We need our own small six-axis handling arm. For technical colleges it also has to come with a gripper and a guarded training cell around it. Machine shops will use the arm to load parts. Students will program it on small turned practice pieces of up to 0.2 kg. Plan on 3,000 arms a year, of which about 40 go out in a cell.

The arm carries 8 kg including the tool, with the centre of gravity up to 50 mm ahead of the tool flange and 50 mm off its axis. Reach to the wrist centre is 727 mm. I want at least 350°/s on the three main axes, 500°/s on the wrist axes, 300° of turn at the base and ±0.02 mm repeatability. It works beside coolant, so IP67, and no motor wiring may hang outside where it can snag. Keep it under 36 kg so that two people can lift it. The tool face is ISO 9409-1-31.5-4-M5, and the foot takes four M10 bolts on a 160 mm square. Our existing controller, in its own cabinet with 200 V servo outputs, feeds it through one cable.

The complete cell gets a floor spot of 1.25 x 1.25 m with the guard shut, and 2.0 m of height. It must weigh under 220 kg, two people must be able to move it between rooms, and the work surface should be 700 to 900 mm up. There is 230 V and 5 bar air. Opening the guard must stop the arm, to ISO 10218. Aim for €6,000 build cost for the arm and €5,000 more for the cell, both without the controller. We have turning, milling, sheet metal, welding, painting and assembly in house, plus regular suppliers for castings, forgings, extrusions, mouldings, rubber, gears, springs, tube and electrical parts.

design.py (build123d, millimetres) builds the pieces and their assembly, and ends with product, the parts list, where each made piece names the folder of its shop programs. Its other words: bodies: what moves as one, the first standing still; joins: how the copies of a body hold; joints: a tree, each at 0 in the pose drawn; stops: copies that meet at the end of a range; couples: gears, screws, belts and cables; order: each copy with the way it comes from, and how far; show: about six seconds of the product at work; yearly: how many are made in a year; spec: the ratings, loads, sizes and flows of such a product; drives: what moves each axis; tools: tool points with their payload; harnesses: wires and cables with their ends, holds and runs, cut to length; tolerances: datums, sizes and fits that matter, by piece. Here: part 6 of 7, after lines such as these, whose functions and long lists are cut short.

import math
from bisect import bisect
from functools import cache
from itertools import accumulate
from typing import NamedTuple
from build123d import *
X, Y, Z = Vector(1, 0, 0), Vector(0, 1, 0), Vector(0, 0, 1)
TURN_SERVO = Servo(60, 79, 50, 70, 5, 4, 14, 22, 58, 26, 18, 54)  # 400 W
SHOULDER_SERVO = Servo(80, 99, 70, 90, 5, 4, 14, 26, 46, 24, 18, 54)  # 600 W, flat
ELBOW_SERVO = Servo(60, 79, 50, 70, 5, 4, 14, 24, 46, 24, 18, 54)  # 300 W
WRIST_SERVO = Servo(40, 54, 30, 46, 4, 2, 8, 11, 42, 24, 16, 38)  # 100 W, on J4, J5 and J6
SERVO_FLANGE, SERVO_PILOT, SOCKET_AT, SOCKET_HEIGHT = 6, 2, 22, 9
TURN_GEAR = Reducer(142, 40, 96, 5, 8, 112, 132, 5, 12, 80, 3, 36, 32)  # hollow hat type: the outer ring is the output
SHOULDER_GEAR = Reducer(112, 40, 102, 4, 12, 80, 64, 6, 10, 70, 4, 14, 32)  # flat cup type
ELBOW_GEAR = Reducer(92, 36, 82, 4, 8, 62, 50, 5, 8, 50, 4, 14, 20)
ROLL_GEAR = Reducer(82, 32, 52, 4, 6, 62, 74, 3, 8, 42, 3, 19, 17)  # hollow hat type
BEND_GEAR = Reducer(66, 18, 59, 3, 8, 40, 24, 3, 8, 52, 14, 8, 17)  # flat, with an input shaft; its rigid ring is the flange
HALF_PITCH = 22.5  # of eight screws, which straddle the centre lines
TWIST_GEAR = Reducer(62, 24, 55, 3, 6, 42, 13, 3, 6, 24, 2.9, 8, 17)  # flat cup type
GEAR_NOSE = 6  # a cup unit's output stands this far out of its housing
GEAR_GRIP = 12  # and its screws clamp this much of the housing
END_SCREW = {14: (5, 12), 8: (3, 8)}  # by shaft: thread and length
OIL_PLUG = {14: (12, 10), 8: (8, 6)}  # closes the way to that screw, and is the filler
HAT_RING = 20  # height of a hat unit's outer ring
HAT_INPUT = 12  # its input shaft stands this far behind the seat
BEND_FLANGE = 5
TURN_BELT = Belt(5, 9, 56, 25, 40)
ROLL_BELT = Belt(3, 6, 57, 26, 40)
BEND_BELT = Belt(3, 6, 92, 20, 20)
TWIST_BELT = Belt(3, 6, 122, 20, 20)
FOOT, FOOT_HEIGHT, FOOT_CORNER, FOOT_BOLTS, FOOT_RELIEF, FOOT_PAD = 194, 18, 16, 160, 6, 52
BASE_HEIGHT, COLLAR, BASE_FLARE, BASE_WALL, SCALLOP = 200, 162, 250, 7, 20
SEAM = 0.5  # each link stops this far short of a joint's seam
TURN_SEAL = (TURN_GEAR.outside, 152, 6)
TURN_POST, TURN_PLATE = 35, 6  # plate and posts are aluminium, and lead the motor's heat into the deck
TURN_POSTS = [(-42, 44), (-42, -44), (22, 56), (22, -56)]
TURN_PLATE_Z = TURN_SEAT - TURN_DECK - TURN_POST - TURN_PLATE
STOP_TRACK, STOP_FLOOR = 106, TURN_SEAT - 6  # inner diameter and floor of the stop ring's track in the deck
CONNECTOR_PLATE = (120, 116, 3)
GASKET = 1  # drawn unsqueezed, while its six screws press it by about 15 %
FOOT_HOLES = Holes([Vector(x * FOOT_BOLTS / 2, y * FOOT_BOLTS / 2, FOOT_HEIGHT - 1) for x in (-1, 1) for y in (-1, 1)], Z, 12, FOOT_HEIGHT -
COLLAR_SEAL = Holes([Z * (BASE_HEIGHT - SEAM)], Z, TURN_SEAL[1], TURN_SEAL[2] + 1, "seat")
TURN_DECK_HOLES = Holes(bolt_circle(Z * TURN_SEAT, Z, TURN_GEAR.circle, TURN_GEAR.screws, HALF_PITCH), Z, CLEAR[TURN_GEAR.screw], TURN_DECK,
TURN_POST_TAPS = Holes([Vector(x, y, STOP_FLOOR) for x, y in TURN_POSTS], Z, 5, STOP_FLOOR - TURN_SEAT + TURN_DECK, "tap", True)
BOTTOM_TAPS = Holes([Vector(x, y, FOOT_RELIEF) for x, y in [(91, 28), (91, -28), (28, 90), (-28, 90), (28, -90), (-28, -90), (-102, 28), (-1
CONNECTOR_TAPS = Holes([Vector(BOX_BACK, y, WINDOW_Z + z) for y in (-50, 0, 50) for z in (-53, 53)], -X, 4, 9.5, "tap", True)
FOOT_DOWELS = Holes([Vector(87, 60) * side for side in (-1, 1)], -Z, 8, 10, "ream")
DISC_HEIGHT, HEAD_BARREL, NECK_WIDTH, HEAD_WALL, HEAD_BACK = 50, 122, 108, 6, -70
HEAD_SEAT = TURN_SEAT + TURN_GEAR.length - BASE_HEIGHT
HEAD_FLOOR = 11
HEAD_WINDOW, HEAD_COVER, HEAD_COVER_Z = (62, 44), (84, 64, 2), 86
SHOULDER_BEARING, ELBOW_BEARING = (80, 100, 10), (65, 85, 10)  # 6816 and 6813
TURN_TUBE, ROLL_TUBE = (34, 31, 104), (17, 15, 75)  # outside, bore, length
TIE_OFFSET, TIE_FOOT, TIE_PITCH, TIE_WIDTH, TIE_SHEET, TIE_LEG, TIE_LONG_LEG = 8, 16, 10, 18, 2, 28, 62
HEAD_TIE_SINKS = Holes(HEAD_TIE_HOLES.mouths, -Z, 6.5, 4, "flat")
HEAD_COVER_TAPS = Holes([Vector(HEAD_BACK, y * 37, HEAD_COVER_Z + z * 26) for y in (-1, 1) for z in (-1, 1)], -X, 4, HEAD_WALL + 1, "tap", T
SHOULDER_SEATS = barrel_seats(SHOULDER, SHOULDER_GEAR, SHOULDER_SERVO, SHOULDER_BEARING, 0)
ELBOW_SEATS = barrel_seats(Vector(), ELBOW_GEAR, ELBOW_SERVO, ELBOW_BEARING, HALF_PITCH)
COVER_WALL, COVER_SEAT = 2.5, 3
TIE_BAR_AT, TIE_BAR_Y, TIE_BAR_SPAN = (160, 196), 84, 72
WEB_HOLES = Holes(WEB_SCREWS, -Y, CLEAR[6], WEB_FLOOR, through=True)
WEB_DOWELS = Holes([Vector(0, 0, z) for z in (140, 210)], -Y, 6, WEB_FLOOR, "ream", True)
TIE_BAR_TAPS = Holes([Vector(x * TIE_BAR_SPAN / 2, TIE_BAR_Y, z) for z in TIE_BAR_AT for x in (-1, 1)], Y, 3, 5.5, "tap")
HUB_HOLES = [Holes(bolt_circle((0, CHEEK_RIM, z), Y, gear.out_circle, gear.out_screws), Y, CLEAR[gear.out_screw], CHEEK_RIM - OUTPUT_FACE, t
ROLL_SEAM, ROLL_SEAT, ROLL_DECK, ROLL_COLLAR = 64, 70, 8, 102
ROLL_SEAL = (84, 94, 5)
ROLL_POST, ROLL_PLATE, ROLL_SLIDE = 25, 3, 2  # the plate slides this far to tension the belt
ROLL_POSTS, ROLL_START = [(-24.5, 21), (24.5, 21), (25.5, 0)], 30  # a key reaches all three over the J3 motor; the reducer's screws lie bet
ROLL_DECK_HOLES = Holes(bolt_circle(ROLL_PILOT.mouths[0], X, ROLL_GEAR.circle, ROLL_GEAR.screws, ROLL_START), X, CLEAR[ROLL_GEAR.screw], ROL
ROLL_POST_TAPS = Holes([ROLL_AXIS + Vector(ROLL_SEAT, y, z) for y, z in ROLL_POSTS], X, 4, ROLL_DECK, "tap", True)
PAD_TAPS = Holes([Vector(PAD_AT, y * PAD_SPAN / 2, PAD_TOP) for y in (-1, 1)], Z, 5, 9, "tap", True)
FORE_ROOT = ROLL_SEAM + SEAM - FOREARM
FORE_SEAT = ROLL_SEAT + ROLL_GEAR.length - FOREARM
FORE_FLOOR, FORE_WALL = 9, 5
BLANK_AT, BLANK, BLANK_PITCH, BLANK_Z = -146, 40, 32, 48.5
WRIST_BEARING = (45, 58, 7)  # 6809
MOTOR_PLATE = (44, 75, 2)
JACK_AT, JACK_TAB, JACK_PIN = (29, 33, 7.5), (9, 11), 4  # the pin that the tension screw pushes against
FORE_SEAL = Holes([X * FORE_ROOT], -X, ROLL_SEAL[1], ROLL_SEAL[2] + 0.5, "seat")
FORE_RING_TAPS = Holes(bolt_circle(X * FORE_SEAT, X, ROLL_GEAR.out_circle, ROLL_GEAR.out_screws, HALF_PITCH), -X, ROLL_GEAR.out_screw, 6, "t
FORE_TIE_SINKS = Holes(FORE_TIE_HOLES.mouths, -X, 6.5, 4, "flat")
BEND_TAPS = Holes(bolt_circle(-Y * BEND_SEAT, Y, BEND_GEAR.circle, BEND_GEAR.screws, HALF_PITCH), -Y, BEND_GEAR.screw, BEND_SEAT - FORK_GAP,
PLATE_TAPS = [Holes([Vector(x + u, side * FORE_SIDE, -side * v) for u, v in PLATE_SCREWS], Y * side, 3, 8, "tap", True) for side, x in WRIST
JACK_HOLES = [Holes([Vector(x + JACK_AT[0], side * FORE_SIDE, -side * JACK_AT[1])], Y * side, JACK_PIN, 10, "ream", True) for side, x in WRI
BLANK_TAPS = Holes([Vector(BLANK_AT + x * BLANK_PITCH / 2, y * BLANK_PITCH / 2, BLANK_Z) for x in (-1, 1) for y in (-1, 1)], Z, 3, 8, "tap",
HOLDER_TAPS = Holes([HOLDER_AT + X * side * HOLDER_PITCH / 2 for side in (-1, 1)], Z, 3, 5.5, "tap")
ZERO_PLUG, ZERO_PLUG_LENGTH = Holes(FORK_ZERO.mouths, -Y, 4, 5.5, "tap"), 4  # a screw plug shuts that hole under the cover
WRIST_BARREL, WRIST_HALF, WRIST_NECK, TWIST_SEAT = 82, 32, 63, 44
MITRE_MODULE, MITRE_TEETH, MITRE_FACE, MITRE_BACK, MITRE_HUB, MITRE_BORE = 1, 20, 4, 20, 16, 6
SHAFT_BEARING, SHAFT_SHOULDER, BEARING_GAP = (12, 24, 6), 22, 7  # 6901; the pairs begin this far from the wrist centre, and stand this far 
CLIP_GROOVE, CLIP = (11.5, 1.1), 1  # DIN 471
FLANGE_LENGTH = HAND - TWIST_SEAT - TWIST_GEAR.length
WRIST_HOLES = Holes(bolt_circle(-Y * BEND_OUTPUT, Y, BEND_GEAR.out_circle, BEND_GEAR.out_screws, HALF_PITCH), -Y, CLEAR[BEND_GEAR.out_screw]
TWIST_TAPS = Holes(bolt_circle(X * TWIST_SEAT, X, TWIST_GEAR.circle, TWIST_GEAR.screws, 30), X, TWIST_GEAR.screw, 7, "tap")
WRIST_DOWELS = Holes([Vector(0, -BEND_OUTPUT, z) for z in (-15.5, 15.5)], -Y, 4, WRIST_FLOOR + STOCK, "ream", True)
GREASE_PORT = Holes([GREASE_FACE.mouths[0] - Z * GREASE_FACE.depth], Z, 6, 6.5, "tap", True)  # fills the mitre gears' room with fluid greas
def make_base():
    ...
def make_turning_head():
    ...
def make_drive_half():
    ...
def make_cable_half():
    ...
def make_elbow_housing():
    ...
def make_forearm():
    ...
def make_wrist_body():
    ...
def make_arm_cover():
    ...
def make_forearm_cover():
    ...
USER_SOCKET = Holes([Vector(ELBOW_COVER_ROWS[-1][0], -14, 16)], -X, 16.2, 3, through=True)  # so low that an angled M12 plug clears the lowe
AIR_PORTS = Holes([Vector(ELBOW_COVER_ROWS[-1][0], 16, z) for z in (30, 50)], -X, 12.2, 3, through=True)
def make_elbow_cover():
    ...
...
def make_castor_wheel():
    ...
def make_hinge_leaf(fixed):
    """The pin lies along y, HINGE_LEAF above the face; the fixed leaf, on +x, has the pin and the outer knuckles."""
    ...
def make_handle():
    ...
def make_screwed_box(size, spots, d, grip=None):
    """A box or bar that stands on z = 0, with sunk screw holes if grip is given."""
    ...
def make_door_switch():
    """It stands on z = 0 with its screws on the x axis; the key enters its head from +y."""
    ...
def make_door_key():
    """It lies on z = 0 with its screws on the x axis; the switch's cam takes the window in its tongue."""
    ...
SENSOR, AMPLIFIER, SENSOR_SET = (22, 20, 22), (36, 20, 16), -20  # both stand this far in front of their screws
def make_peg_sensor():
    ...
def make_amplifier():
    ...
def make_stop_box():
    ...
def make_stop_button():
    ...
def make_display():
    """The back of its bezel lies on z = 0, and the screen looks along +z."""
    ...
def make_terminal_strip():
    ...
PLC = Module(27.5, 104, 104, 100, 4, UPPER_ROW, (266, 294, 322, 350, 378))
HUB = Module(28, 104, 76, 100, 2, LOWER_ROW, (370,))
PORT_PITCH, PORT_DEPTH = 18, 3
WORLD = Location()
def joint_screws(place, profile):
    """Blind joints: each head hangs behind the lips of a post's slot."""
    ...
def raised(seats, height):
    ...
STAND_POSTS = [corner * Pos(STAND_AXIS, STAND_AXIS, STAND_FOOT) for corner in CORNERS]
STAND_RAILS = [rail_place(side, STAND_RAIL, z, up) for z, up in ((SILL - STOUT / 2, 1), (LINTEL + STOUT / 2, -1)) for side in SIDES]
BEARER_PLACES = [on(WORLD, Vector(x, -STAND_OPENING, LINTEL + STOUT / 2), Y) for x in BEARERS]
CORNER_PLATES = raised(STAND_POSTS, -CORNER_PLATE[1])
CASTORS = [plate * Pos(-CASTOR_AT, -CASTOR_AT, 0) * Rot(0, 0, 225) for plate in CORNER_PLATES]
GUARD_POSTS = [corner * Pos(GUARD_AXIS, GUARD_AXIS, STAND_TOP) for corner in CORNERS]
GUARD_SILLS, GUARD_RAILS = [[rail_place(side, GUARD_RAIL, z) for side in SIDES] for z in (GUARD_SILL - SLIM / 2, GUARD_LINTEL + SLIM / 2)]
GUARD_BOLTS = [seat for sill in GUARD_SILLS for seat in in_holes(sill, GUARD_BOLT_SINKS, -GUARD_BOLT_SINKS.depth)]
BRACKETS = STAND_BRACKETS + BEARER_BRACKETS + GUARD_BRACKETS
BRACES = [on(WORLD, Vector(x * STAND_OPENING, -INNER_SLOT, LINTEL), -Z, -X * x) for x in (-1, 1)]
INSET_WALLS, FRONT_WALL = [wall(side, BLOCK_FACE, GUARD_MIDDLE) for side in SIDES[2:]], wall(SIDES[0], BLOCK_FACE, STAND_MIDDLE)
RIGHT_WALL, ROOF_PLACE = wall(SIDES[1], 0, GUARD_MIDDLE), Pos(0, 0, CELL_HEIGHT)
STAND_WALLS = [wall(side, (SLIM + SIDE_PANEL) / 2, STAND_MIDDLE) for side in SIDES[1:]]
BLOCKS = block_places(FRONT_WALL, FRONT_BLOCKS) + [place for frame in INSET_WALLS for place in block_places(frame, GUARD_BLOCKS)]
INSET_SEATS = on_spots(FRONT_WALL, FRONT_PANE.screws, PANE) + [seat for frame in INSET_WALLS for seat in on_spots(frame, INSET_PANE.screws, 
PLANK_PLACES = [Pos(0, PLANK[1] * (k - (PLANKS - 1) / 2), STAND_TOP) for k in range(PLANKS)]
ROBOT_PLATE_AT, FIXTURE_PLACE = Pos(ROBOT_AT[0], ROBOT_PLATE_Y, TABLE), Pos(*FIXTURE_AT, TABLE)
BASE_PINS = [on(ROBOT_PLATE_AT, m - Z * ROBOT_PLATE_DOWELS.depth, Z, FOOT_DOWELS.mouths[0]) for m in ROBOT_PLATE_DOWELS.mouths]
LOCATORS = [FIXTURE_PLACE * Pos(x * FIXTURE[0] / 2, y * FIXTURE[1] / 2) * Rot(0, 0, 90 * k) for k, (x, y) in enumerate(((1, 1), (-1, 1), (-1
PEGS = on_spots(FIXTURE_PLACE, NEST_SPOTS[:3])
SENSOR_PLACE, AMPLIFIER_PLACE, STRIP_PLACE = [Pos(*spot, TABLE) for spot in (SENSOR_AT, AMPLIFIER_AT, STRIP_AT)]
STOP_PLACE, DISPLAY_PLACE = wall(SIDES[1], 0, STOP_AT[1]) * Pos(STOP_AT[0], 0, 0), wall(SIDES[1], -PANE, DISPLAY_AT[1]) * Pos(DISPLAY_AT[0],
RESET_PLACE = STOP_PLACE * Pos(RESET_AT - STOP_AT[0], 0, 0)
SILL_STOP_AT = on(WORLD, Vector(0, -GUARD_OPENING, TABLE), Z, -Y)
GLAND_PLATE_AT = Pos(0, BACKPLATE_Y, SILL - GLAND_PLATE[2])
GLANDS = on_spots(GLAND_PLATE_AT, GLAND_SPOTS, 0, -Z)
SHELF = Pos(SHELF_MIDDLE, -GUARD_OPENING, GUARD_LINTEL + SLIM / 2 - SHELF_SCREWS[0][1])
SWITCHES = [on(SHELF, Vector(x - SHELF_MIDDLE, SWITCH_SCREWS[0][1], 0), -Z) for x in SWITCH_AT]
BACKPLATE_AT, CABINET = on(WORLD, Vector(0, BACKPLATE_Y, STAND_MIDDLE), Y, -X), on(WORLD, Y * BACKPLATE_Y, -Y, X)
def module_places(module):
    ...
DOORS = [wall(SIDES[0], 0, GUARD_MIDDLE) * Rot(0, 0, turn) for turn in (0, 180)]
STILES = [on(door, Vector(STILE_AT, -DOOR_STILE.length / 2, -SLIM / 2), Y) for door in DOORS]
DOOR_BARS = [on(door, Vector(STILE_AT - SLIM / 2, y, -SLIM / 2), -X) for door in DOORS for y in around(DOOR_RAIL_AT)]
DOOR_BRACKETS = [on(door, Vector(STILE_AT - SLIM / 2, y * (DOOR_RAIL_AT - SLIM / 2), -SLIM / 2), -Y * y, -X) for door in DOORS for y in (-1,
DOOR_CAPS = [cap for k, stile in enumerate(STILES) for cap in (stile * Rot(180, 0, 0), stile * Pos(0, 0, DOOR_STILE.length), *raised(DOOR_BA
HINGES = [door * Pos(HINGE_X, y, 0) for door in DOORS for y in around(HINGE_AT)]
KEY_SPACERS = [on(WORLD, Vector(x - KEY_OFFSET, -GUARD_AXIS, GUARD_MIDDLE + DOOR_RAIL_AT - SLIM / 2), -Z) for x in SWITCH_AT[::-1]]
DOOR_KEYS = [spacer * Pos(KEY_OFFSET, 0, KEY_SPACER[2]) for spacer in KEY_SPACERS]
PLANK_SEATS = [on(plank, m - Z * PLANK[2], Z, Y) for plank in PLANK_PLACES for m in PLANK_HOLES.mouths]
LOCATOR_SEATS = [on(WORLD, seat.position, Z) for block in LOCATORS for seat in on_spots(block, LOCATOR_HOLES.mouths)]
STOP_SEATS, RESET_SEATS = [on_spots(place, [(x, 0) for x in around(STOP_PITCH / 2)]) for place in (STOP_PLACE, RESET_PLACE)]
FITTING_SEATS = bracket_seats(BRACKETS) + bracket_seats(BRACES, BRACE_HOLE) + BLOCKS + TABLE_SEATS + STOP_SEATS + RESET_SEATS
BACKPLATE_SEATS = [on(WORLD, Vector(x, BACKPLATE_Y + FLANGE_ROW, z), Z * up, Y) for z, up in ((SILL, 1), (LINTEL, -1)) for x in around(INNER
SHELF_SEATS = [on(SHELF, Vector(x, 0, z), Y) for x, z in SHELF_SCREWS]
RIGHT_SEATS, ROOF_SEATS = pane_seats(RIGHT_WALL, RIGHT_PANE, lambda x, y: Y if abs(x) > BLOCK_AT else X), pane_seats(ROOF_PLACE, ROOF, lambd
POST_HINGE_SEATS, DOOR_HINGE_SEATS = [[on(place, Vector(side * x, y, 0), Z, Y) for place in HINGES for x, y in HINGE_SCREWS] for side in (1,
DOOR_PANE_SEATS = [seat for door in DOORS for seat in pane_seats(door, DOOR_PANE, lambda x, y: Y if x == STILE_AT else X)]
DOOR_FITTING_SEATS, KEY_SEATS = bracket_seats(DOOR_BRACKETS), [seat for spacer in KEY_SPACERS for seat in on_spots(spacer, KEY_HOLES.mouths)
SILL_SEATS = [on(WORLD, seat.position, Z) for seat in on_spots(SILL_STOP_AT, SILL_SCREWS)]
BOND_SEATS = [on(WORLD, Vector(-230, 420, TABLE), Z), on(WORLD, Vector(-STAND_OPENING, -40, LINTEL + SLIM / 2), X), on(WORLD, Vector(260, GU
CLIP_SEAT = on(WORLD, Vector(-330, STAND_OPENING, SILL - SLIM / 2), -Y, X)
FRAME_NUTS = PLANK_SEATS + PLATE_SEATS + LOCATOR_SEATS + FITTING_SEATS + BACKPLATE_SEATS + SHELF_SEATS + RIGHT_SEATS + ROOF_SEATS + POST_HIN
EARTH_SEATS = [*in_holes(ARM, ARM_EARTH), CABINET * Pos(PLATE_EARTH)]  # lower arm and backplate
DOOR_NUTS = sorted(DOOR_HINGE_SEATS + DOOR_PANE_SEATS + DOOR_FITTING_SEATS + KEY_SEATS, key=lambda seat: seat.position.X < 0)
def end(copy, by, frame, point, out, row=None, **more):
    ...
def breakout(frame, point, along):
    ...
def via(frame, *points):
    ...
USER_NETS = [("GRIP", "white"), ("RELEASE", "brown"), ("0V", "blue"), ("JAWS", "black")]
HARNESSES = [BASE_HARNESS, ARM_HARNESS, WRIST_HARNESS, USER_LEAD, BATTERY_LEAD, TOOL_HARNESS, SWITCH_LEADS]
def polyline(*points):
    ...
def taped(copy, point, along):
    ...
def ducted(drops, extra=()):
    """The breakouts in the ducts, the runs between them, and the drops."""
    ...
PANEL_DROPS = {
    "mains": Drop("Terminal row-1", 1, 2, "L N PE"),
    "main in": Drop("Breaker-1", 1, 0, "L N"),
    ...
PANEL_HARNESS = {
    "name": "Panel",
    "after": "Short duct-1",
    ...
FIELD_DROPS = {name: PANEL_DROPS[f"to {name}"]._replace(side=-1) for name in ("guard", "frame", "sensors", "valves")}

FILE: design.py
FIELD_HOLDS, FIELD_RUNS = ducted(FIELD_DROPS)
HOLE_X, HOLE_Y = CABLE_HOLE_AT
LYING, SIDE_WAY, REAR_WAY = TABLE + 4, GUARD_OPENING - 8, GUARD_OPENING - 30
SLACK_LOOP = [(110, 400, 6), (45, 300, 6), (60, 160, 0), (115, 70, 0), (225, -30, 0), (285, -10, 0), (260, 30, 8), (180, 46, 10), (70, 44, 6), (-20, 58, 6), (-70, 72, 34), (-86, 66, 84), (-88, 38, 92)]


def lead(start, finish, nets, colours, amps, first=(1, 1), step=(1, 1)):
    """A control cable; its cores take the pins from first onward, at each end."""
    ways = [[net, *(str(a + k * b) for a, b in zip(first, step)), colour, amps] for k, (net, colour) in enumerate(zip(nets.split(), colours.split()))]
    return {"kind": f"{len(ways)}x0.25 cable", "d": 3.8 if len(ways) == 2 else 4.6, "from": start, "to": finish, "cores": ways}


FIELD_HARNESS = {
    "name": "Field",
    "after": f"Fitting screw-{len(FITTING_SEATS)}",
    "ends": {
        **{name: drop.end() for name, drop in FIELD_DROPS.items()},
        "arm": end("User socket-1", "M12 4", USER_PLUGS[0], (USER_PLUG[2], 0, USER_PLUG[0]), X, drawn="User plug-1"),
        **{f"bond {k}": end(f"Bond washer-{k}", "ring M6", seat, (0, 0, SERRATED[6][2]), out, Z) for k, (seat, out) in enumerate(zip(BOND_SEATS, (-X, X, -Y)), 1)},
        "strip": end("Table terminals-1", "screw", STRIP_PLACE, (10, STRIP[1] / 2 - 4, STRIP[2] - 7), Z, X, pitch=10),
        "display": end("Display-1", "lead", DISPLAY_PLACE, (110, -DISPLAY_BODY[1] / 2, -22), -Y, X),
        "stop": end("Stop box-1", "screw", STOP_PLACE, (0, STOP_BOX[1] / 2 + 16, 20), Y, X, pitch=2),
        "reset": end("Reset box-1", "screw", RESET_PLACE, (0, RESET_BOX[1] / 2, 20), Y, X, pitch=2),
        **{f"door {k}": end(f"Door switch-{k}", "screw", place, (0, SWITCH_HEAD + 10 - SWITCH[1] - SWITCH_GLAND, SWITCH[2] / 2), -Y, X, pitch=2) for k, place in enumerate(SWITCHES, 1)},
    },
    "holds": {
        **FIELD_HOLDS,
        "under": taped("Stand rail-8", (4 - STAND_OPENING, 60, LINTEL + 30), Y),
        "table": breakout(WORLD, (HOLE_X + 6, HOLE_Y + 12, TABLE + 22), Z),
        "fork": breakout(WORLD, (-290, 404, 852), X),
        "rear": taped("Cable plank-1", (-150, REAR_WAY, LYING), X),
        "middle": breakout(WORLD, (190, REAR_WAY, LYING), X),
        "corner": breakout(WORLD, (SIDE_WAY - 60, REAR_WAY, LYING), X),
        "side": breakout(WORLD, (SIDE_WAY - 20, -50, LYING), Y),
        "outside": breakout(RIGHT_WALL, PANE_PORTS.mouths[0] + Z * 10, Z),
        **{name: taped("Guard post-2", (GUARD_AXIS - 6, GUARD_OPENING - 3, z), Z) for name, z in (("low post", TABLE + 160), ("post", GUARD_MIDDLE), ("high post", GUARD_LINTEL - 130))},
        **{name: taped("Guard rail-2", (GUARD_OPENING - 3, y, GUARD_LINTEL + 5), Y) for name, y in (("rear roof", 330), ("roof", 0), ("front roof", -330))},
        "lintel": taped("Guard rail-1", (260, 3 - GUARD_OPENING, GUARD_LINTEL + 5), X),
        "doors": breakout(WORLD, (112, -300, GUARD_LINTEL - 46), X),
    },
    "runs": [
        *FIELD_RUNS,
        {"via": [next(iter(FIELD_HOLDS)), 1108, *via(CABINET, (-360, 205, 30), (-400, 205, 30), (-414, 205, 30), (-425, 222, 30), (-423, 420, 30), (-423, 620, 30), (-425, 725, 15)), [-432, -180, 738], "under"], "cover": "ties", "dressed": True},
        {"via": ["under", 410, [-425, 300, 735], [HOLE_X + 4, HOLE_Y + 10, STAND_TOP], "table"], "cover": "sleeve"},
        {"via": ["table", 140, [-365, 404, 852], "fork"], "cover": "sleeve"},
        ["fork", 165, [-250, 385, 880], [-237, 330, 908], "arm"],
        ["fork", 95, [-275, 414, 825], [-265, 420, 797], "bond 1"],
        ["under", 120, [-425, 20, 728], "bond 2"],
        ["middle", 95, [235, 444, 797], [258, 455, 803], "bond 3"],
        {"via": ["table", 265, [-340, 430, 825], [-260, REAR_WAY, LYING], "rear", 344, "middle", 214, "corner"], "cover": "sleeve"},
        {"via": ["middle", 1275, *[[x, y, LYING + rise] for x, y, rise in SLACK_LOOP], "strip"], "cover": "sleeve"},
        {"via": ["corner", 512, [SIDE_WAY - 20, REAR_WAY - 50, LYING], "side"], "cover": "grey sleeve"},
        {"via": ["side", 260, [455, -140, 805], [478, -180, 880], "display"], "cover": "grey sleeve"},
        {"via": ["side", 370, [SIDE_WAY - 25, -250, LYING + 20], *via(RIGHT_WALL, PANE_PORTS.mouths[0] - Z * 25), "outside"], "cover": "grey sleeve"},
        *[{"via": ["outside", length, name], "cover": "grey sleeve"} for name, length in (("stop", 85), ("reset", 115))],
        {"via": ["corner", 205, [SIDE_WAY, GUARD_OPENING - 12, TABLE + 50], "low post", 336, "post", 356, "high post", 216, [SIDE_WAY - 2, 445, 1710], [SIDE_WAY - 4, 395, 1760], "rear roof", 331, "roof", 332, "front roof", 298, [SIDE_WAY - 8, -395, 1776], [400, -448, 1778], "lintel", 265, [205, -455, 1775], [172, -410, 1762], [158, -350, 1738], [142, -308, 1725], "doors"], "cover": "sleeve"},
        {"via": ["doors", 185, [40, -292, 1724], [-25, -300, 1722], "door 1"], "cover": "sleeve"},
        {"via": ["doors", 66, [84, -306, 1721], "door 2"], "cover": "sleeve"},
    ],
    "wires": [["PE", f"frame.{k}", f"bond {k}.1", "1.5 mm2 green-yellow", 0] for k in (1, 2, 3)],
    "cables": [
        *[lead(a, b, f"CH1{leg} CH2{leg}", "brown white", 0.05, first, (2, 2)) for leg, a, b, first in [("", "guard", "stop", (1, 1)), ("_STOP", "stop", "door 1", (2, 1)), ("_DOOR", "door 1", "door 2", (2, 1)), ("_BACK", "door 2", "guard", (2, 2))]],
        lead("guard", "reset", "RESET MIRROR", "brown white", 0.05, (5, 1)),
        lead("sensors", "strip", FIELD_DROPS["sensors"].nets, "brown blue black white", 0.05),
        lead("sensors", "display", "+24V 0V", "brown blue", 0.5),
        lead("valves", "arm", FIELD_DROPS["valves"].nets, " ".join(colour for _, colour in USER_NETS), 0.05),
    ],
}
SENSOR_LEADS = {
    "name": "Sensor leads",
    "after": f"Fitting screw-{len(FITTING_SEATS) - len(STOP_SEATS + RESET_SEATS)}",
    "ends": {
        "strip": end("Table terminals-1", "screw", STRIP_PLACE, (10, 4 - STRIP[1] / 2, STRIP[2] - 7), Z, X, pitch=10),
        "seat": end("Peg sensor-1", "lead", SENSOR_PLACE, (-SENSOR[0] / 2 - 5, SENSOR_SET + SENSOR[1] / 4, SENSOR[2] / 2), -X, Y),
        "beam": end("Sensor amplifier-1", "lead", AMPLIFIER_PLACE, (-AMPLIFIER[0] / 2 - 5, SENSOR_SET, AMPLIFIER[2] / 2), -X, Y),
    },
    "holds": {"fan": breakout(STRIP_PLACE, (10, -22, 42), Z - Y)},
    "runs": [["strip", 35, "fan"], ["fan", 290, *via(SENSOR_PLACE, (10, 20, 58), (-50, 4, 70), (-82, -8, 38), (-60, -13, 12)), "seat"], ["fan", 118, *via(AMPLIFIER_PLACE, (-68, 14, 40), (-54, -14, 14)), "beam"]],
    "cables": [{"kind": "3x0.14 sensor cable", "d": 2.9, "from": "strip", "to": name, "cores": [["+24V", "1", "1", "brown", 0.03], ["0V", "2", "2", "blue", 0.03], [name.upper(), pin, "3", "black", 0.01]]} for name, pin in (("seat", "3"), ("beam", "4"))],
}


def floor_lead(name, start, points, cable, hold=None):
    """A cable or hose that goes on outside the cell; hold is the piece that grips it upright, and which of the points lies in that piece."""
    far = {"by": "open", "at": points[-1], "out": list(Vector(points[-2]).sub(Vector(points[-1])).normalized())}
    lead = {"name": name, "after": LAST, "ends": {"in": start, "out": far}, "cables": [{**cable, "from": "in", "to": "out"}]}
    if not hold:
        return {**lead, "runs": [["in", polyline(start["at"], *points), *points[:-1], "out"]]}
    piece, k = hold
    run = ["in", polyline(start["at"], *points[: k + 1]), *points[:k], "grip", polyline(*points[k:]), *points[k + 1 : -1], "out"]
    return {**lead, "holds": {"grip": {"by": piece, "at": points[k], "along": list(Z)}}, "runs": [run]}


def through_gland(gland, *points):
    return [*via(gland, (0, 0, -DUCT[0]), (0, 0, GLAND[2] / 2), (0, 0, 70)), *points]


def cores(drop, colours, amps):
    return [[net, str(k), str(k), colour, amps * (net != "PE")] for k, (net, colour) in enumerate(zip(drop.nets.split(), colours), 1)]


MAINS_DROP, STOP_DROP = [PANEL_DROPS[name]._replace(side=-1) for name in ("mains", "to controller")]
LAST = "Robot plug-1"
CLIPPED = at(CLIP_SEAT, CABLE_CLIP[2], 0, ARM_CABLE / 2 + CABLE_CLIP[1])


def jack(copy, module, k, height):
    return end(f"{copy}-{k}", "RJ45", module_places(module)[k - 1], (0, height * PORT_PITCH, module.depth - PORT_DEPTH), Z, X)


FLOOR_LEADS = [
    floor_lead("Mains cord", MAINS_DROP.end(), through_gland(GLANDS[0], [-350, -320, 20], [-365, -420, 4], [-375, -500, 4]), {"kind": "3x1.5 cable", "d": MAINS_CORD, "cores": cores(MAINS_DROP, ("brown", "blue", "green-yellow"), 2)}, ("Cable gland-1", 1)),
    floor_lead("Stop line", STOP_DROP.end(), through_gland(GLANDS[1], [-229, -250, 50], [-229, -190, 12], [-229, -50, 4], [-229, 300, 4], [-280, 420, 4], [-290, 500, 4]), {"kind": "6x0.5 cable", "d": MAINS_CORD, "cores": cores(STOP_DROP, ("brown", "white", "blue", "black", "grey", "pink"), 0.1)}, ("Cable gland-2", 1)),
    floor_lead("Manipulator cable", end("Robot socket-1", "heavy-duty", PANEL_FACE, (*HOOD_AT, HOOD[2] + HOOD_GLAND[1]), Z, Y, drawn="Robot plug-1"), [[-390, 200, 888], [-436, 256, 890], [-436, 330, 862], [-408, 380, 779], [-350, 412, 420], CLIPPED, [-302, 428, 108], [-268, 438, 52], [-210, 460, 20], [-110, 500, 13]], {"kind": "screened robot cable, 68 cores", "d": ARM_CABLE, "amps": 4.5}, ("Cable clip-1", 5)),
    floor_lead("Air supply", end("Air union-1", "fitting", AIR_UNIONS[0], (0, 0, 9), Z), [[-275, 256, 878], [-335, 320, 850], [-366, 372, 779], [-345, 350, 400], [-355, 350, 50], [-355, 410, 3], [-355, 500, 3]], {"kind": "black PU air hose", "d": 4}),
    floor_lead("Controller link", jack("PLC module", PLC, 1, -1.5), [[266, -395, 455], [266, -405, 380], [270, -410, 180], [280, -420, 50], [310, -460, 4], [360, -500, 3]], {"kind": "grey Cat6 patch cable", "d": 5.5}),
]
PATCH_LEAD = {
    "name": "Patch lead",
    "after": "Short duct-1",
    "ends": {"PLC": jack("PLC module", PLC, 2, -1.5), "switch": jack("Network switch", HUB, 1, 1.5)},
    "runs": [["PLC", 230, *via(CABINET, (305, 450, 165), (355, 360, 150)), "switch"]],
    "cables": [{"kind": "blue Cat6 patch cable", "d": 5.5, "from": "PLC", "to": "switch"}],
}
DISPLAY_LEAD = {
    "name": "Display lead",
    "after": FIELD_HARNESS["after"],
    "ends": {"display": end("Display-1", "RJ45", DISPLAY_PLACE, (DISPLAY_LEAD_AT - DISPLAY_AT[0], -DISPLAY_BODY[1] / 2, -24), -Y, X), "switch": jack("Network switch", HUB, 1, -1.5)},
    "holds": {name: taped(rail, (EDGE + 3, DISPLAY_LEAD_AT, z), Z) for name, rail, z in (("top", "Stand rail-6", LINTEL + STOUT / 2), ("foot", "Stand rail-2", SILL - STOUT / 2))},
    "runs": [["display", 215, [481, DISPLAY_LEAD_AT, 895], *via(RIGHT_WALL, PANE_PORTS.mouths[1]), [522, DISPLAY_LEAD_AT, 830], "top", 588, "foot", 440, [480, -250, 85], [425, -320, 95], [385, -385, 190], [372, -375, 270], "switch"]],
    "cables": [{"kind": "grey Cat6 patch cable", "d": 5.5, "from": "display", "to": "switch"}],
}
HARNESSES += [PANEL_HARNESS, PATCH_LEAD, FIELD_HARNESS, DISPLAY_LEAD, SENSOR_LEADS, *FLOOR_LEADS]


def copies(piece, places):
    return [place * piece for place in places]


if __name__ == "__main__":
    assembly = Compound(children=[
        # base and J1
        BASE * make_base(),  # Base-1
        TURN_UNIT * make_hat_housing(TURN_GEAR, HALF_PITCH),  # J1 reducer housing-1
        TURN_UNIT * make_roller_ring(TURN_GEAR),  # J1 crossed rollers-1

        TURN_OUTPUT * make_hat_output(TURN_GEAR, 15),  # J1 flexspline-1
        TURN_UNIT * make_hat_input(TURN_PULLEY),  # J1 wave generator-1
        TURN_UNIT * Pos(0, 0, -HAT_INPUT - TURN_PULLEY.length) * make_cup_pulley(TURN_PULLEY),  # J1 pulley-1
        BASE * Pos(0, 0, BASE_HEIGHT - SEAM - COLLAR_SEAL.depth) * make_lip_seal(TURN_SEAL),  # J1 lip seal-1
        *copies(make_cap_screw(5, 25), from_behind(BASE, TURN_DECK_HOLES)),  # J1 deck screw
        *copies(make_cap_screw(5, 30), RING_SCREWS),  # J1 ring screw
        STOP_DOG * make_stop_dog(),  # Stop dog-1
        *copies(make_cap_screw(5, 35), in_holes(STOP_DOG, DOG_HOLES)),  # Stop dog screw
        BASE * Pos(0, 0, STOP_FLOOR) * make_stop_ring(),  # Stop ring-1
        BASE * Pos(0, 0, STOP_FLOOR) * make_tolerance_ring(),  # Tolerance ring-1
        *copies(make_cap_screw(4, 12), in_holes(TURN_UNIT, input_taps(TURN_PULLEY), TURN_PULLEY.web)),  # J1 pulley screw
        TURN_STAGE * make_sheet(turn_motor_plate()),  # J1 motor plate-1
        *copies(make_spacer_stud(5, 12, TURN_POST, 10), in_holes(BASE, TURN_POST_TAPS, -TURN_POST_TAPS.depth)),  # J1 spacer
        *copies(make_cap_screw(5, 16), on_spots(BASE, TURN_POSTS, TURN_PLATE_Z, -Z)),  # J1 plate screw
        TURN_MOTOR * make_servo_stator(TURN_SERVO),  # J1 motor stator-1
        TURN_MOTOR * make_servo_brake(TURN_SERVO),  # J1 motor brake-1
        TURN_MOTOR * make_servo_encoder(TURN_SERVO),  # J1 motor encoder-1
        TURN_ROTOR * make_servo_rotor(TURN_SERVO),  # J1 motor rotor-1
        *copies(make_cap_screw(5, 12), on_spots(TURN_MOTOR, motor_screws(TURN_SERVO), -SERVO_FLANGE, -Z)),  # J1 motor screw
        TURN_DRIVER * make_flanged_pulley(TURN_BELT, 14),  # J1 motor pulley-1
        set_screw_place(TURN_DRIVER, TURN_SERVO.shaft, 10) * make_set_screw(4, 10),  # J1 set screw-1
        TURN_STAGE * Pos(0, 0, TURN_PLANE) * make_belt(TURN_BELT),  # J1 belt-1
        *copies(make_sheet(tie_bracket(TIE_LONG_LEG)), (HEAD_TIE, ROLL_TIE)),  # Long tie bracket
        *copies(make_sheet(tie_bracket()), (BASE_TIE, FORE_TIE)),  # Tie bracket
        *copies(make_cap_screw(3, 8), on_spots(BASE_TIE, TIE_HOLES, -TURN_PLATE, -Z)),  # Base tie screw
        BASE * Pos(0, 0, FOOT_RELIEF - 2) * make_sheet(bottom_plate()),  # Bottom plate-1
        *copies(make_button_screw(4, 8), in_holes(BASE, BOTTOM_TAPS, 2)),  # Bottom screw
        # connector plate and encoder battery
        PANEL * Pos(0, 0, -GASKET) * make_sheet(connector_gasket()),  # Connector gasket-1
        PANEL * make_sheet(connector_plate()),  # Connector plate-1
        *copies(make_button_screw(4, 10), in_holes(BASE, CONNECTOR_TAPS, GASKET + CONNECTOR_PLATE[2])),  # Connector plate screw
        PANEL_FACE * Pos(HOOD_AT) * make_hood_housing(),  # Robot socket-1
        PANEL_FACE * Pos(HOOD_AT) * make_hood(),  # Robot plug-1
        *copies(make_cap_screw(4, 12), on_spots(PANEL_FACE, HOOD_SCREWS, 4)),  # Robot socket screw
        *copies(make_nut(4, 7, 3.2), on_spots(PANEL, HOOD_SCREWS, 0, -Z)),  # Robot socket nut
        *copies(make_bulkhead(16, 19, 9, 10, 8), USER_SOCKETS),  # User socket
        *copies(make_nut(16, 19, 3), [place * Pos(0, 0, -wall - 3) for place, wall in zip(USER_SOCKETS, (CONNECTOR_PLATE[2], USER_SOCKET.depth))]),  # User socket nut
        *copies(make_bulkhead(12, 14, 9, 10, 4), AIR_UNIONS),  # Air union
        *copies(make_nut(12, 14, 3), [place * Pos(0, 0, -wall - 3) for place, wall in zip(AIR_UNIONS, [CONNECTOR_PLATE[2]] * 2 + [AIR_PORTS.depth] * 2)]),  # Air union nut
        BOARD_PLACE * make_battery_board(),  # Battery board-1
        *copies(make_ring(3.2, 6, BOARD_SPACER), on_spots(PANEL, BOARD_SCREWS, 0, -Z)),  # Board spacer
        *copies(make_button_screw(3, 8), on_spots(BOARD_PLACE, BOARD_HOLES, BOARD[2])),  # Board screw
        BATTERY_PLACE * make_battery(),  # Encoder battery-1
        BATTERY_PLACE * make_battery_clip(),  # Battery clip-1
        *copies(make_button_screw(3, 5), on_spots(PANEL, [CLIP_SCREW_AT], -2, -Z)),  # Battery clip screw
        # turning head and J2
        HEAD * make_turning_head(),  # Turning head-1
        HEAD * Pos(0, 0, HEAD_SEAT + HEAD_FLOOR - TURN_TUBE[2]) * make_guide_tube(TURN_TUBE),  # J1 guide tube-1
        *copies(make_cap_screw(3, 10), in_holes(HEAD, HEAD_TIE_SINKS, -HEAD_TIE_SINKS.depth)),  # Head tie screw
        on(HEAD, Vector(HEAD_BACK, 0, HEAD_COVER_Z), -X) * make_sheet(head_cover()),  # Head cover-1
        *copies(make_button_screw(4, 8), in_holes(HEAD, HEAD_COVER_TAPS, HEAD_COVER[2])),  # Head cover screw
        SHOULDER_UNIT * make_cup_housing(SHOULDER_GEAR, 0),  # J2 reducer housing-1
        SHOULDER_UNIT * make_roller_ring(SHOULDER_GEAR),  # J2 crossed rollers-1
        SHOULDER_UNIT * Pos(0, 0, SHOULDER_GEAR.length - GEAR_NOSE - 3) * make_lip_seal(oil_seal_size(SHOULDER_GEAR)),  # J2 oil seal-1
        SHOULDER_OUTPUT * make_cup_output(SHOULDER_GEAR),  # J2 flexspline-1
        SHOULDER_UNIT * Rot(0, 0, 180) * make_wave_generator(SHOULDER_GEAR),  # J2 wave generator-1
        SHOULDER_UNIT * Pos(0, 0, O_RING_GROOVE / 2) * make_o_ring(SHOULDER_GEAR),  # J2 O-ring-1
        *copies(make_key(), (SHOULDER_MOTOR * key_place(SHOULDER_SERVO), ELBOW_MOTOR * key_place(ELBOW_SERVO))),  # Motor key
        *copies(make_cap_screw(*END_SCREW[14]), (on_hub(SHOULDER_UNIT, SHOULDER_GEAR), on_hub(ELBOW_UNIT, ELBOW_GEAR))),  # Hub screw
        *copies(make_set_screw(*OIL_PLUG[14]), in_holes(SHOULDER_OUTPUT, oil_port(SHOULDER_GEAR)) + in_holes(ELBOW_OUTPUT, oil_port(ELBOW_GEAR))),  # Oil plug
        *copies(make_cap_screw(4, 20), in_holes(HEAD, SHOULDER_SEATS.gear_taps, GEAR_GRIP)),  # J2 housing screw
        SHOULDER_MOTOR * make_servo_stator(SHOULDER_SERVO),  # J2 motor stator-1
        SHOULDER_MOTOR * make_servo_brake(SHOULDER_SERVO),  # J2 motor brake-1
        SHOULDER_MOTOR * make_servo_encoder(SHOULDER_SERVO),  # J2 motor encoder-1
        SHOULDER_MOTOR * make_servo_rotor(SHOULDER_SERVO),  # J2 motor rotor-1
        *copies(make_cap_screw(5, 14), from_behind(HEAD, SHOULDER_SEATS.motor_taps, SERVO_FLANGE)),  # J2 motor screw
        *copies(make_sheet(axis_bracket()), (SHOULDER_TIE, ELBOW_TIE)),  # Axis bracket
        *copies(make_button_screw(3, 6), on_spots(SHOULDER_TIE, AXIS_HOLES, TIE_SHEET) + on_spots(ELBOW_TIE, AXIS_HOLES, TIE_SHEET)),  # Axis bracket screw
        SHOULDER_BEARING_AT * make_bearing_ring(SHOULDER_BEARING, False),  # J2 bearing inner ring-1
        SHOULDER_BEARING_AT * make_bearing_ring(SHOULDER_BEARING, True),  # J2 bearing outer ring-1
        # lower arm
        DRIVE_SIDE * make_drive_half(),  # Lower arm drive half-1
        ARM * make_cable_half(),  # Lower arm cable half-1
        *copies(make_cap_screw(6, 16), in_holes(DRIVE_SIDE, HUB_HOLES[0])),  # J2 output screw
        *copies(make_cap_screw(5, 14), in_holes(DRIVE_SIDE, HUB_HOLES[1])),  # J3 output screw
        *copies(make_dowel(6, 16), in_holes(ARM, WEB_DOWELS, -8)),  # Web dowel
        *copies(make_cap_screw(6, 20), from_behind(DRIVE_SIDE, WEB_HOLES, -1)),  # Web screw
        *copies(make_sheet(tie_bar()), [on(ARM, Vector(0, TIE_BAR_Y, z), Y) for z in TIE_BAR_AT]),  # Tie bar
        *copies(make_button_screw(3, 6), in_holes(ARM, TIE_BAR_TAPS, TIE_SHEET)),  # Tie bar screw
        *copies(make_ring(*SERRATED[4]), EARTH_SEATS),  # Earth washer
        *copies(make_button_screw(4, 6), raised(EARTH_SEATS, SERRATED[4][2])),  # Earth screw
        *copies(make_arm_cover(), (ARM, DRIVE_SIDE)),  # Arm cover
        *copies(make_cover_screw(4), raised(ARM_COVER_SEATS, COVER_SEAT)),  # Arm cover screw
        # elbow housing, J3 and J4
        ELBOW * make_elbow_housing(),  # Elbow housing-1
        ELBOW_UNIT * make_cup_housing(ELBOW_GEAR, HALF_PITCH),  # J3 reducer housing-1
        ELBOW_UNIT * make_roller_ring(ELBOW_GEAR),  # J3 crossed rollers-1
        ELBOW_UNIT * Pos(0, 0, ELBOW_GEAR.length - GEAR_NOSE - 3) * make_lip_seal(oil_seal_size(ELBOW_GEAR)),  # J3 oil seal-1
        ELBOW_OUTPUT * make_cup_output(ELBOW_GEAR),  # J3 flexspline-1
        ELBOW_UNIT * Rot(0, 0, 180) * make_wave_generator(ELBOW_GEAR),  # J3 wave generator-1
        ELBOW_UNIT * Pos(0, 0, O_RING_GROOVE / 2) * make_o_ring(ELBOW_GEAR),  # J3 O-ring-1
        *copies(make_cap_screw(4, 20), in_holes(ELBOW, ELBOW_SEATS.gear_taps, GEAR_GRIP)),  # J3 housing screw
        ELBOW_MOTOR * make_servo_stator(ELBOW_SERVO),  # J3 motor stator-1
        ELBOW_MOTOR * make_servo_brake(ELBOW_SERVO),  # J3 motor brake-1
        ELBOW_MOTOR * make_servo_encoder(ELBOW_SERVO),  # J3 motor encoder-1
        ELBOW_MOTOR * make_servo_rotor(ELBOW_SERVO),  # J3 motor rotor-1
        *copies(make_cap_screw(5, 14), from_behind(ELBOW, ELBOW_SEATS.motor_taps, SERVO_FLANGE)),  # J3 motor screw
        ELBOW_BEARING_AT * make_bearing_ring(ELBOW_BEARING, False),  # J3 bearing inner ring-1
        ELBOW_BEARING_AT * make_bearing_ring(ELBOW_BEARING, True),  # J3 bearing outer ring-1
        ROLL_UNIT * make_hat_housing(ROLL_GEAR, ROLL_START),  # J4 reducer housing-1
        ROLL_UNIT * make_roller_ring(ROLL_GEAR),  # J4 crossed rollers-1
        ROLL_UNIT * make_hat_output(ROLL_GEAR, HALF_PITCH),  # J4 flexspline-1
        ROLL_INPUT * make_hat_input(ROLL_PULLEY),  # J4 wave generator-1
        ROLL_INPUT * Pos(0, 0, -HAT_INPUT - ROLL_PULLEY.length) * make_cup_pulley(ROLL_PULLEY),  # J4 pulley-1
        *copies(make_cap_screw(4, 14), from_behind(ELBOW, ROLL_DECK_HOLES)),  # J4 deck screw
        *copies(make_cap_screw(3, 25), in_holes(FORE, FORE_RING_TAPS, HAT_RING)),  # J4 ring screw
        *copies(make_cap_screw(3, 10), in_holes(ROLL_INPUT, input_taps(ROLL_PULLEY), ROLL_PULLEY.web)),  # J4 pulley screw
        ROLL_STAGE * make_sheet(roll_motor_plate()),  # J4 motor plate-1
        *copies(make_spacer_stud(4, 7, ROLL_POST, 7), in_holes(ELBOW, ROLL_POST_TAPS, -ROLL_DECK)),  # J4 spacer
        *copies(make_button_screw(4, 10), from_behind(ELBOW, ROLL_POST_TAPS, ROLL_POST + ROLL_PLATE)),  # J4 plate screw
        *copies(make_button_screw(3, 5), on_spots(ROLL_TIE, TIE_HOLES, -ROLL_PLATE, -Z)),  # Elbow tie screw
        *copies(make_servo_stator(WRIST_SERVO), (ROLL_MOTOR, BEND_MOTOR, TWIST_MOTOR)),  # Wrist motor stator
        *copies(make_servo_brake(WRIST_SERVO), (ROLL_MOTOR, BEND_MOTOR, TWIST_MOTOR)),  # Wrist motor brake
        *copies(make_servo_encoder(WRIST_SERVO), (ROLL_MOTOR, BEND_MOTOR, TWIST_MOTOR)),  # Wrist motor encoder
        *copies(make_servo_rotor(WRIST_SERVO), (ROLL_ROTOR, BEND_ROTOR, TWIST_ROTOR)),  # Wrist motor rotor
        *copies(make_cap_screw(4, 10), on_spots(ROLL_MOTOR, motor_screws(WRIST_SERVO), -SERVO_FLANGE, -Z)),  # J4 motor screw
        *copies(make_cap_screw(4, 12), [place for motor in (BEND_MOTOR, TWIST_MOTOR) for place in on_spots(motor, motor_screws(WRIST_SERVO), -SERVO_FLANGE, -Z)]),  # Wrist motor screw
        *copies(make_nut(4, 7, 3.2), [place for motor in (BEND_MOTOR, TWIST_MOTOR) for place in on_spots(motor, motor_screws(WRIST_SERVO), MOTOR_PLATE[2])]),  # Wrist motor nut
        ROLL_DRIVER * make_flanged_pulley(ROLL_BELT, 8),  # J4 motor pulley-1
        *copies(make_set_screw(3, 4), [set_screw_place(pulley, WRIST_SERVO.shaft, 4) for pulley in (ROLL_DRIVER, BEND_DRIVER, TWIST_DRIVER, BEND_DRIVEN, TWIST_DRIVEN)]),  # Pulley set screw
        ROLL_STAGE * Pos(0, 0, ROLL_PLANE) * make_belt(ROLL_BELT),  # J4 belt-1
        ELBOW * make_elbow_cover(),  # Elbow cover-1
        *copies(make_cover_screw(4), raised(ELBOW_COVER_SEATS, COVER_SEAT)),  # Elbow cover screw
        # forearm and J5
        FORE * make_forearm(),  # Forearm-1
        on(FORE, X * (FORE_ROOT + FORE_SEAL.depth), -X) * make_lip_seal(ROLL_SEAL),  # J4 lip seal-1
        on(FORE, X * (FORE_SEAT + FORE_FLOOR - ROLL_TUBE[2]), X) * make_guide_tube(ROLL_TUBE),  # J4 guide tube-1
        *copies(make_cap_screw(3, 8), in_holes(FORE, FORE_TIE_SINKS, -FORE_TIE_SINKS.depth)),  # Forearm tie screw
        *copies(make_sheet(wrist_motor_plate()), (BEND_STAGE, TWIST_STAGE)),  # Wrist motor plate
        *copies(make_cap_screw(3, 8), [place for taps in PLATE_TAPS for place in in_holes(FORE, taps, MOTOR_PLATE[2])]),  # Wrist plate screw
        *copies(make_dowel(JACK_PIN, 18), [place for holes in JACK_HOLES for place in in_holes(FORE, holes, -8)]),  # Tension pin
        *copies(make_cap_screw(3, 10), [on(stage, Vector(JACK_AT) - X * (JACK_PIN / 2 + 10), -X) for stage in (BEND_STAGE, TWIST_STAGE)]),  # Tension screw
        *copies(make_flanged_pulley(BEND_BELT, 8), (BEND_DRIVER, TWIST_DRIVER, BEND_DRIVEN, TWIST_DRIVEN)),  # Wrist pulley
        BEND_STAGE * Pos(0, 0, WRIST_PLANE) * make_belt(BEND_BELT),  # J5 belt-1
        TWIST_STAGE * Pos(0, 0, WRIST_PLANE) * make_belt(TWIST_BELT),  # J6 belt-1
        BEND_UNIT * make_bend_housing(),  # J5 reducer housing-1
        BEND_UNIT * make_roller_ring(BEND_GEAR),  # J5 crossed rollers-1
        BEND_UNIT * Pos(0, 0, BEND_GEAR.spigot_length - 3) * make_lip_seal(oil_seal_size(BEND_GEAR)),  # J5 oil seal-1
        BEND_OUTPUT_AT * make_cup_output(BEND_GEAR, HALF_PITCH),  # J5 flexspline-1
        BEND_UNIT * make_bend_input(),  # J5 wave generator-1
        *copies(make_cap_screw(3, 6), in_holes(FORE, BEND_TAPS, BEND_FLANGE - 3)),  # J5 housing screw
        *copies(make_set_screw(ZERO_PLUG.d, ZERO_PLUG_LENGTH), in_holes(FORE, ZERO_PLUG)),  # Zero plug
        *copies(make_forearm_cover(), (FORE, FORE * Rot(180, 0, 0))),  # Forearm cover
        *copies(make_cover_screw(3), raised(FORE_COVER_SEATS, COVER_SEAT)),  # Forearm cover screw
        FORE * Pos(BLANK_AT, 0, BLANK_Z) * make_sheet(blank_plate()),  # Blank plate-1
        *copies(make_button_screw(3, 6), in_holes(FORE, BLANK_TAPS, 2)),  # Blank plate screw
        # wrist and J6
        WRIST * make_wrist_body(),  # Wrist body-1
        *copies(make_cap_screw(3, 10), from_behind(WRIST, WRIST_HOLES)),  # J5 output screw
        *copies(make_dowel(WRIST_DOWELS.d, 12), in_holes(WRIST, WRIST_DOWELS, -7)),  # J5 dowel
        CARRIER * make_bearing_carrier(),  # Bearing carrier-1
        *copies(make_cap_screw(3, 16), in_holes(CARRIER, CARRIER_SINKS, -CARRIER_SINKS.depth)),  # Carrier screw
        WRIST_BEARING_AT * make_bearing_ring(WRIST_BEARING, False),  # J5 bearing inner ring-1
        WRIST_BEARING_AT * make_bearing_ring(WRIST_BEARING, True),  # J5 bearing outer ring-1
        *copies(make_mitre_shaft(), (CROSS_SHAFT, PINION_SHAFT)),  # Mitre shaft
        *copies(make_bearing_ring(SHAFT_BEARING, False), [shaft * place for shaft in (CROSS_SHAFT, PINION_SHAFT) for place in SHAFT_BEARINGS]),  # Shaft bearing inner ring
        *copies(make_bearing_ring(SHAFT_BEARING, True), [shaft * place for shaft in (CROSS_SHAFT, PINION_SHAFT) for place in SHAFT_BEARINGS]),  # Shaft bearing outer ring
        *copies(make_circlip(CLIP_GROOVE[0], 15, CLIP), [shaft * Pos(0, 0, CLIP_AT) for shaft in (CROSS_SHAFT, PINION_SHAFT)]),  # Shaft circlip
        PINION_SHAFT * Pos(0, 0, SHAFT_SHOULDER + SHAFT_BEARING[2]) * make_ring(21, SHAFT_BEARING[1] - 0.1, BEARING_GAP),  # Bearing spacer-1
        *copies(make_mitre_gear(), (CROSS_SHAFT, PINION_SHAFT)),  # Mitre gear
        *copies(make_set_screw(3, 5), [set_screw_place(shaft * Pos(0, 0, MITRE_SCREW_AT), MITRE_BORE, 5) for shaft in (CROSS_SHAFT, PINION_SHAFT)]),  # Gear set screw
        TWIST_UNIT * make_cup_housing(TWIST_GEAR, 30),  # J6 reducer housing-1
        TWIST_UNIT * make_roller_ring(TWIST_GEAR),  # J6 crossed rollers-1
        TWIST_UNIT * Pos(0, 0, TWIST_GEAR.length - GEAR_NOSE - 3) * make_lip_seal(oil_seal_size(TWIST_GEAR)),  # J6 oil seal-1
        TWIST_OUTPUT * make_cup_output(TWIST_GEAR),  # J6 flexspline-1
        PINION_SHAFT * Pos(0, 0, TWIST_SEAT) * make_wave_generator(TWIST_GEAR),  # J6 wave generator-1
        TWIST_UNIT * Pos(0, 0, O_RING_GROOVE / 2) * make_o_ring(TWIST_GEAR),  # J6 O-ring-1
        on_hub(PINION_SHAFT * Pos(0, 0, TWIST_SEAT), TWIST_GEAR) * make_cap_screw(*END_SCREW[8]),  # J6 hub screw-1
        *copies(make_set_screw(*OIL_PLUG[8]), in_holes(TWIST_OUTPUT, oil_port(TWIST_GEAR))),  # J6 oil plug
        *copies(make_set_screw(6, 5), in_holes(WRIST, GREASE_PORT)),  # Grease plug
        *copies(make_cap_screw(3, 18), in_holes(WRIST, TWIST_TAPS, GEAR_GRIP)),  # J6 housing screw
        TOOL * make_tool_flange(),  # Tool flange-1
        *copies(make_dowel(5, 10), in_holes(TOOL, FLANGE_DOWEL, -FLANGE_LENGTH - 5)),  # Flange dowel
        *copies(make_cap_screw(3, 8), in_holes(TOOL, FLANGE_HOLES)),  # Flange screw

        # gripper
        TOOL * make_gripper_adapter(),  # Gripper adapter-1
        *copies(make_dowel(5, 12), in_holes(TOOL, FLANGE_DOWEL, -6)),  # Adapter dowel
        *copies(make_cap_screw(5, 16), in_holes(TOOL, ADAPTER_SINKS, -ADAPTER_SINKS.depth)),  # Adapter screw
        TOOL * make_gripper_body(),  # Gripper body-1
        *copies(make_gripper_jaw(), JAWS),  # Gripper jaw
        *copies(make_jaw_switch(), JAW_SWITCHES),  # Jaw switch
        *copies(make_cap_screw(4, 35), in_holes(TOOL, ADAPTER_TAPS, GRIPPER[2] - 5)),  # Gripper screw
        *copies(make_finger(), JAWS),  # Finger
        *copies(make_cap_screw(3, 12), [seat for jaw in JAWS for seat in in_holes(jaw, FINGER_HOLES)]),  # Finger screw
        *copies(make_dowel(FINGER_DOWELS.d, 10), [seat for jaw in JAWS for seat in in_holes(jaw, FINGER_DOWELS, -5)]),  # Finger dowel
        HOLDER_PLACE * make_sheet(conduit_holder()),  # Conduit holder-1
        *copies(make_button_screw(3, 6), in_holes(FORE, HOLDER_TAPS, HOLDER[2])),  # Conduit holder screw
        VALVE_FOOT * make_sheet(valve_bracket()),  # Valve bracket-1
        *copies(make_button_screw(5, 10), in_holes(ELBOW, PAD_TAPS, VALVE_BRACKET[2])),  # Valve bracket screw
        VALVE_PLACE * make_valve_block(),  # Valve block-1
        *copies(make_button_screw(3, 8), on_spots(VALVE_FOOT, VALVE_SCREWS, 0, -Z)),  # Valve screw
        *copies(make_user_plug(), USER_PLUGS),  # User plug
        *copies(make_hose_elbow(), HOSE_ELBOWS),  # Hose elbow
        # stand
        *copies(make_profile(STAND_POST), STAND_POSTS),  # Stand post
        *copies(make_profile(STAND_RAIL), STAND_RAILS + BEARER_PLACES),  # Stand rail
        *copies(make_button_screw(8, 20), [seat for rail in STAND_RAILS for seat in joint_screws(rail, STAND_RAIL)]),  # Stand joint screw
        *copies(make_sheet(corner_plate()), CORNER_PLATES),  # Corner plate
        *copies(make_cap_screw(8, 30), [seat for post in STAND_POSTS for seat in in_holes(post, STAND_POST.taps[0], CORNER_PLATE[1])]),  # Corner plate screw
        *copies(make_levelling_foot(), raised(STAND_POSTS, -STAND_FOOT)),  # Levelling foot
        *copies(make_castor_fork(), CASTORS),  # Castor fork
        *copies(make_castor_wheel(), CASTORS),  # Castor wheel
        *copies(make_corner_bracket(), BRACKETS),  # Corner bracket
        *copies(make_brace(), BRACES),  # Brace
        *copies(make_pane(STAND_PANEL), STAND_WALLS),  # Stand panel
        FRONT_WALL * make_pane(FRONT_PANE),  # Front pane-1
        *copies(make_panel_block(), BLOCKS),  # Panel block
        *copies(make_flanged_screw(5, 10), INSET_SEATS),  # Block screw
        *copies(make_slot_nut(), FRAME_NUTS),  # Slot nut
        *copies(make_button_screw(6, 12), raised(FITTING_SEATS, FITTING)),  # Fitting screw
        *copies(make_ring(*SERRATED[6]), BOND_SEATS),  # Bond washer
        *copies(make_button_screw(6, 8), raised(BOND_SEATS, SERRATED[6][2])),  # Bond screw
        CLIP_SEAT * make_p_clip(ARM_CABLE, *CABLE_CLIP, 6),  # Cable clip-1
        CLIP_SEAT * Pos(0, 0, 2 * CABLE_CLIP[1]) * make_button_screw(6, 10),  # Cable clip screw-1
        # table
        *copies(make_plank(), PLANK_PLACES[:-1]),  # Table plank
        PLANK_PLACES[-1] * make_plank(True),  # Cable plank-1
        Pos(*CABLE_HOLE_AT, TABLE) * make_cable_bush(),  # Cable bush-1
        *copies(make_sunk_screw(25), raised(PLANK_SEATS, PLANK[2])),  # Plank screw
        ROBOT_PLATE_AT * make_robot_plate(),  # Robot plate-1
        *copies(make_cap_screw(6, 20), in_holes(ROBOT_PLATE_AT, ROBOT_PLATE_SINKS, -ROBOT_PLATE_SINKS.depth)),  # Robot plate screw
        BASE_PINS[0] * make_dowel(FOOT_DOWELS.d, 20),  # Base dowel-1
        BASE_PINS[1] * make_diamond_pin(),  # Base diamond pin-1
        *copies(make_ring(10.5, 20, 2), in_holes(BASE, FOOT_HOLES)),  # Base washer
        *copies(make_cap_screw(10, 35), in_holes(BASE, FOOT_HOLES, 2)),  # Base bolt
        FIXTURE_PLACE * make_fixture_plate(),  # Fixture plate-1
        *copies(make_locator(), LOCATORS),  # Locator
        *copies(make_flanged_screw(6, 20), raised(LOCATOR_SEATS, LOCATOR_GRIP)),  # Locator screw
        *copies(make_peg(), PEGS[:2]),  # Steel peg
        PEGS[2] * make_peg(),  # Copper peg-1
        SENSOR_PLACE * make_peg_sensor(),  # Peg sensor-1
        AMPLIFIER_PLACE * make_amplifier(),  # Sensor amplifier-1
        STRIP_PLACE * make_terminal_strip(),  # Table terminals-1
        # guard
        *copies(make_profile(GUARD_POST), GUARD_POSTS),  # Guard post
        *copies(make_guard_sill(), GUARD_SILLS),  # Guard sill
        *copies(make_button_screw(8, 20), [seat for sill in GUARD_SILLS for seat in joint_screws(sill, GUARD_RAIL)]),  # Sill joint screw
        *copies(make_ring(*WASHER), GUARD_BOLTS),  # Guard washer
        *copies(make_cap_screw(6, 30), raised(GUARD_BOLTS, WASHER[2])),  # Guard bolt
        *copies(make_profile(GUARD_RAIL), GUARD_RAILS),  # Guard rail
        *copies(make_button_screw(8, 20), [seat for rail in GUARD_RAILS for seat in joint_screws(rail, GUARD_RAIL)]),  # Guard joint screw
        *copies(make_end_cap(), raised(GUARD_POSTS, GUARD_POST.length) + DOOR_CAPS),  # End cap
        *copies(make_pane(INSET_PANE), INSET_WALLS),  # Inset pane
        RIGHT_WALL * make_pane(RIGHT_PANE, DISPLAY_HOLES, PANE_PORTS),  # Right pane-1
        ROOF_PLACE * make_pane(ROOF),  # Roof-1
        *copies(make_flanged_screw(6, 12), raised(RIGHT_SEATS, PANE)),  # Pane screw
        *copies(make_flanged_screw(6, 10), raised(ROOF_SEATS, ROOF_SHEET)),  # Roof screw
        *copies(make_flanged_screw(6, 16), raised(DOOR_PANE_SEATS, DOOR_SHEET)),  # Door pane screw
        DISPLAY_PLACE * make_display(),  # Display-1
        *copies(make_flanged_screw(4, 10), from_behind(RIGHT_WALL, DISPLAY_HOLES)),  # Display screw
        STOP_PLACE * make_stop_box(),  # Stop box-1
        STOP_PLACE * make_stop_button(),  # Stop button-1
        RESET_PLACE * make_screwed_box(RESET_BOX, around(STOP_PITCH / 2), 6, FITTING),  # Reset box-1
        RESET_PLACE * make_reset_button(),  # Reset button-1
        SHELF * make_sheet(switch_shelf()),  # Switch shelf-1
        *copies(make_button_screw(6, 10), raised(SHELF_SEATS + BACKPLATE_SEATS, SWITCH_SHELF[3])),  # Shelf screw
        *copies(make_door_switch(), SWITCHES),  # Door switch
        *copies(make_cap_screw(4, 30), on_spots(SHELF, SWITCH_SCREWS, -SWITCH_GRIP, -Z)),  # Switch screw
        # doors
        *copies(make_profile(DOOR_STILE), STILES),  # Door stile
        *copies(make_profile(DOOR_BAR), DOOR_BARS),  # Door rail
        *copies(make_corner_bracket(), DOOR_BRACKETS),  # Door bracket
        *copies(make_slot_nut(), DOOR_NUTS),  # Door nut
        *copies(make_button_screw(6, 12), raised(DOOR_FITTING_SEATS, FITTING)),  # Door screw
        *copies(make_pane(DOOR_PANE, HANDLE_HOLES), DOORS),  # Door pane
        *copies(make_handle(), [door * Pos(HANDLE_AT, 0, DOOR_SHEET) for door in DOORS]),  # Handle
        *copies(make_flanged_screw(5, 16), [seat for door in DOORS for seat in from_behind(door, HANDLE_HOLES)]),  # Handle screw
        *copies(make_key_spacer(), KEY_SPACERS),  # Key spacer
        *copies(make_door_key(), DOOR_KEYS),  # Switch key
        *copies(make_cap_screw(6, 20), raised(KEY_SEATS, KEY_SPACER[2] + DOOR_KEY[2])),  # Key screw
        *copies(make_door_magnet(), [on(WORLD, Vector(x * MAGNET_AT, -GUARD_OPENING, GUARD_MIDDLE + z * DOOR_RAIL_AT), Y, X) for z in (1, -1) for x in (1, -1)]),  # Door magnet
        SILL_STOP_AT * make_sheet(sill_stop()),  # Sill stop-1
        *copies(make_button_screw(6, 10), raised(SILL_SEATS, SILL_STOP[3])),  # Sill stop screw
        *copies(make_hinge_leaf(True), HINGES),  # Fixed leaf
        *copies(make_hinge_leaf(False), HINGES),  # Door leaf
        *copies(make_sunk_screw(16), raised(POST_HINGE_SEATS + DOOR_HINGE_SEATS, HINGE_LEAF)),  # Hinge screw
        # control panel
        BACKPLATE_AT * make_sheet(backplate()),  # Backplate-1
        GLAND_PLATE_AT * make_sheet(gland_plate()),  # Gland plate-1
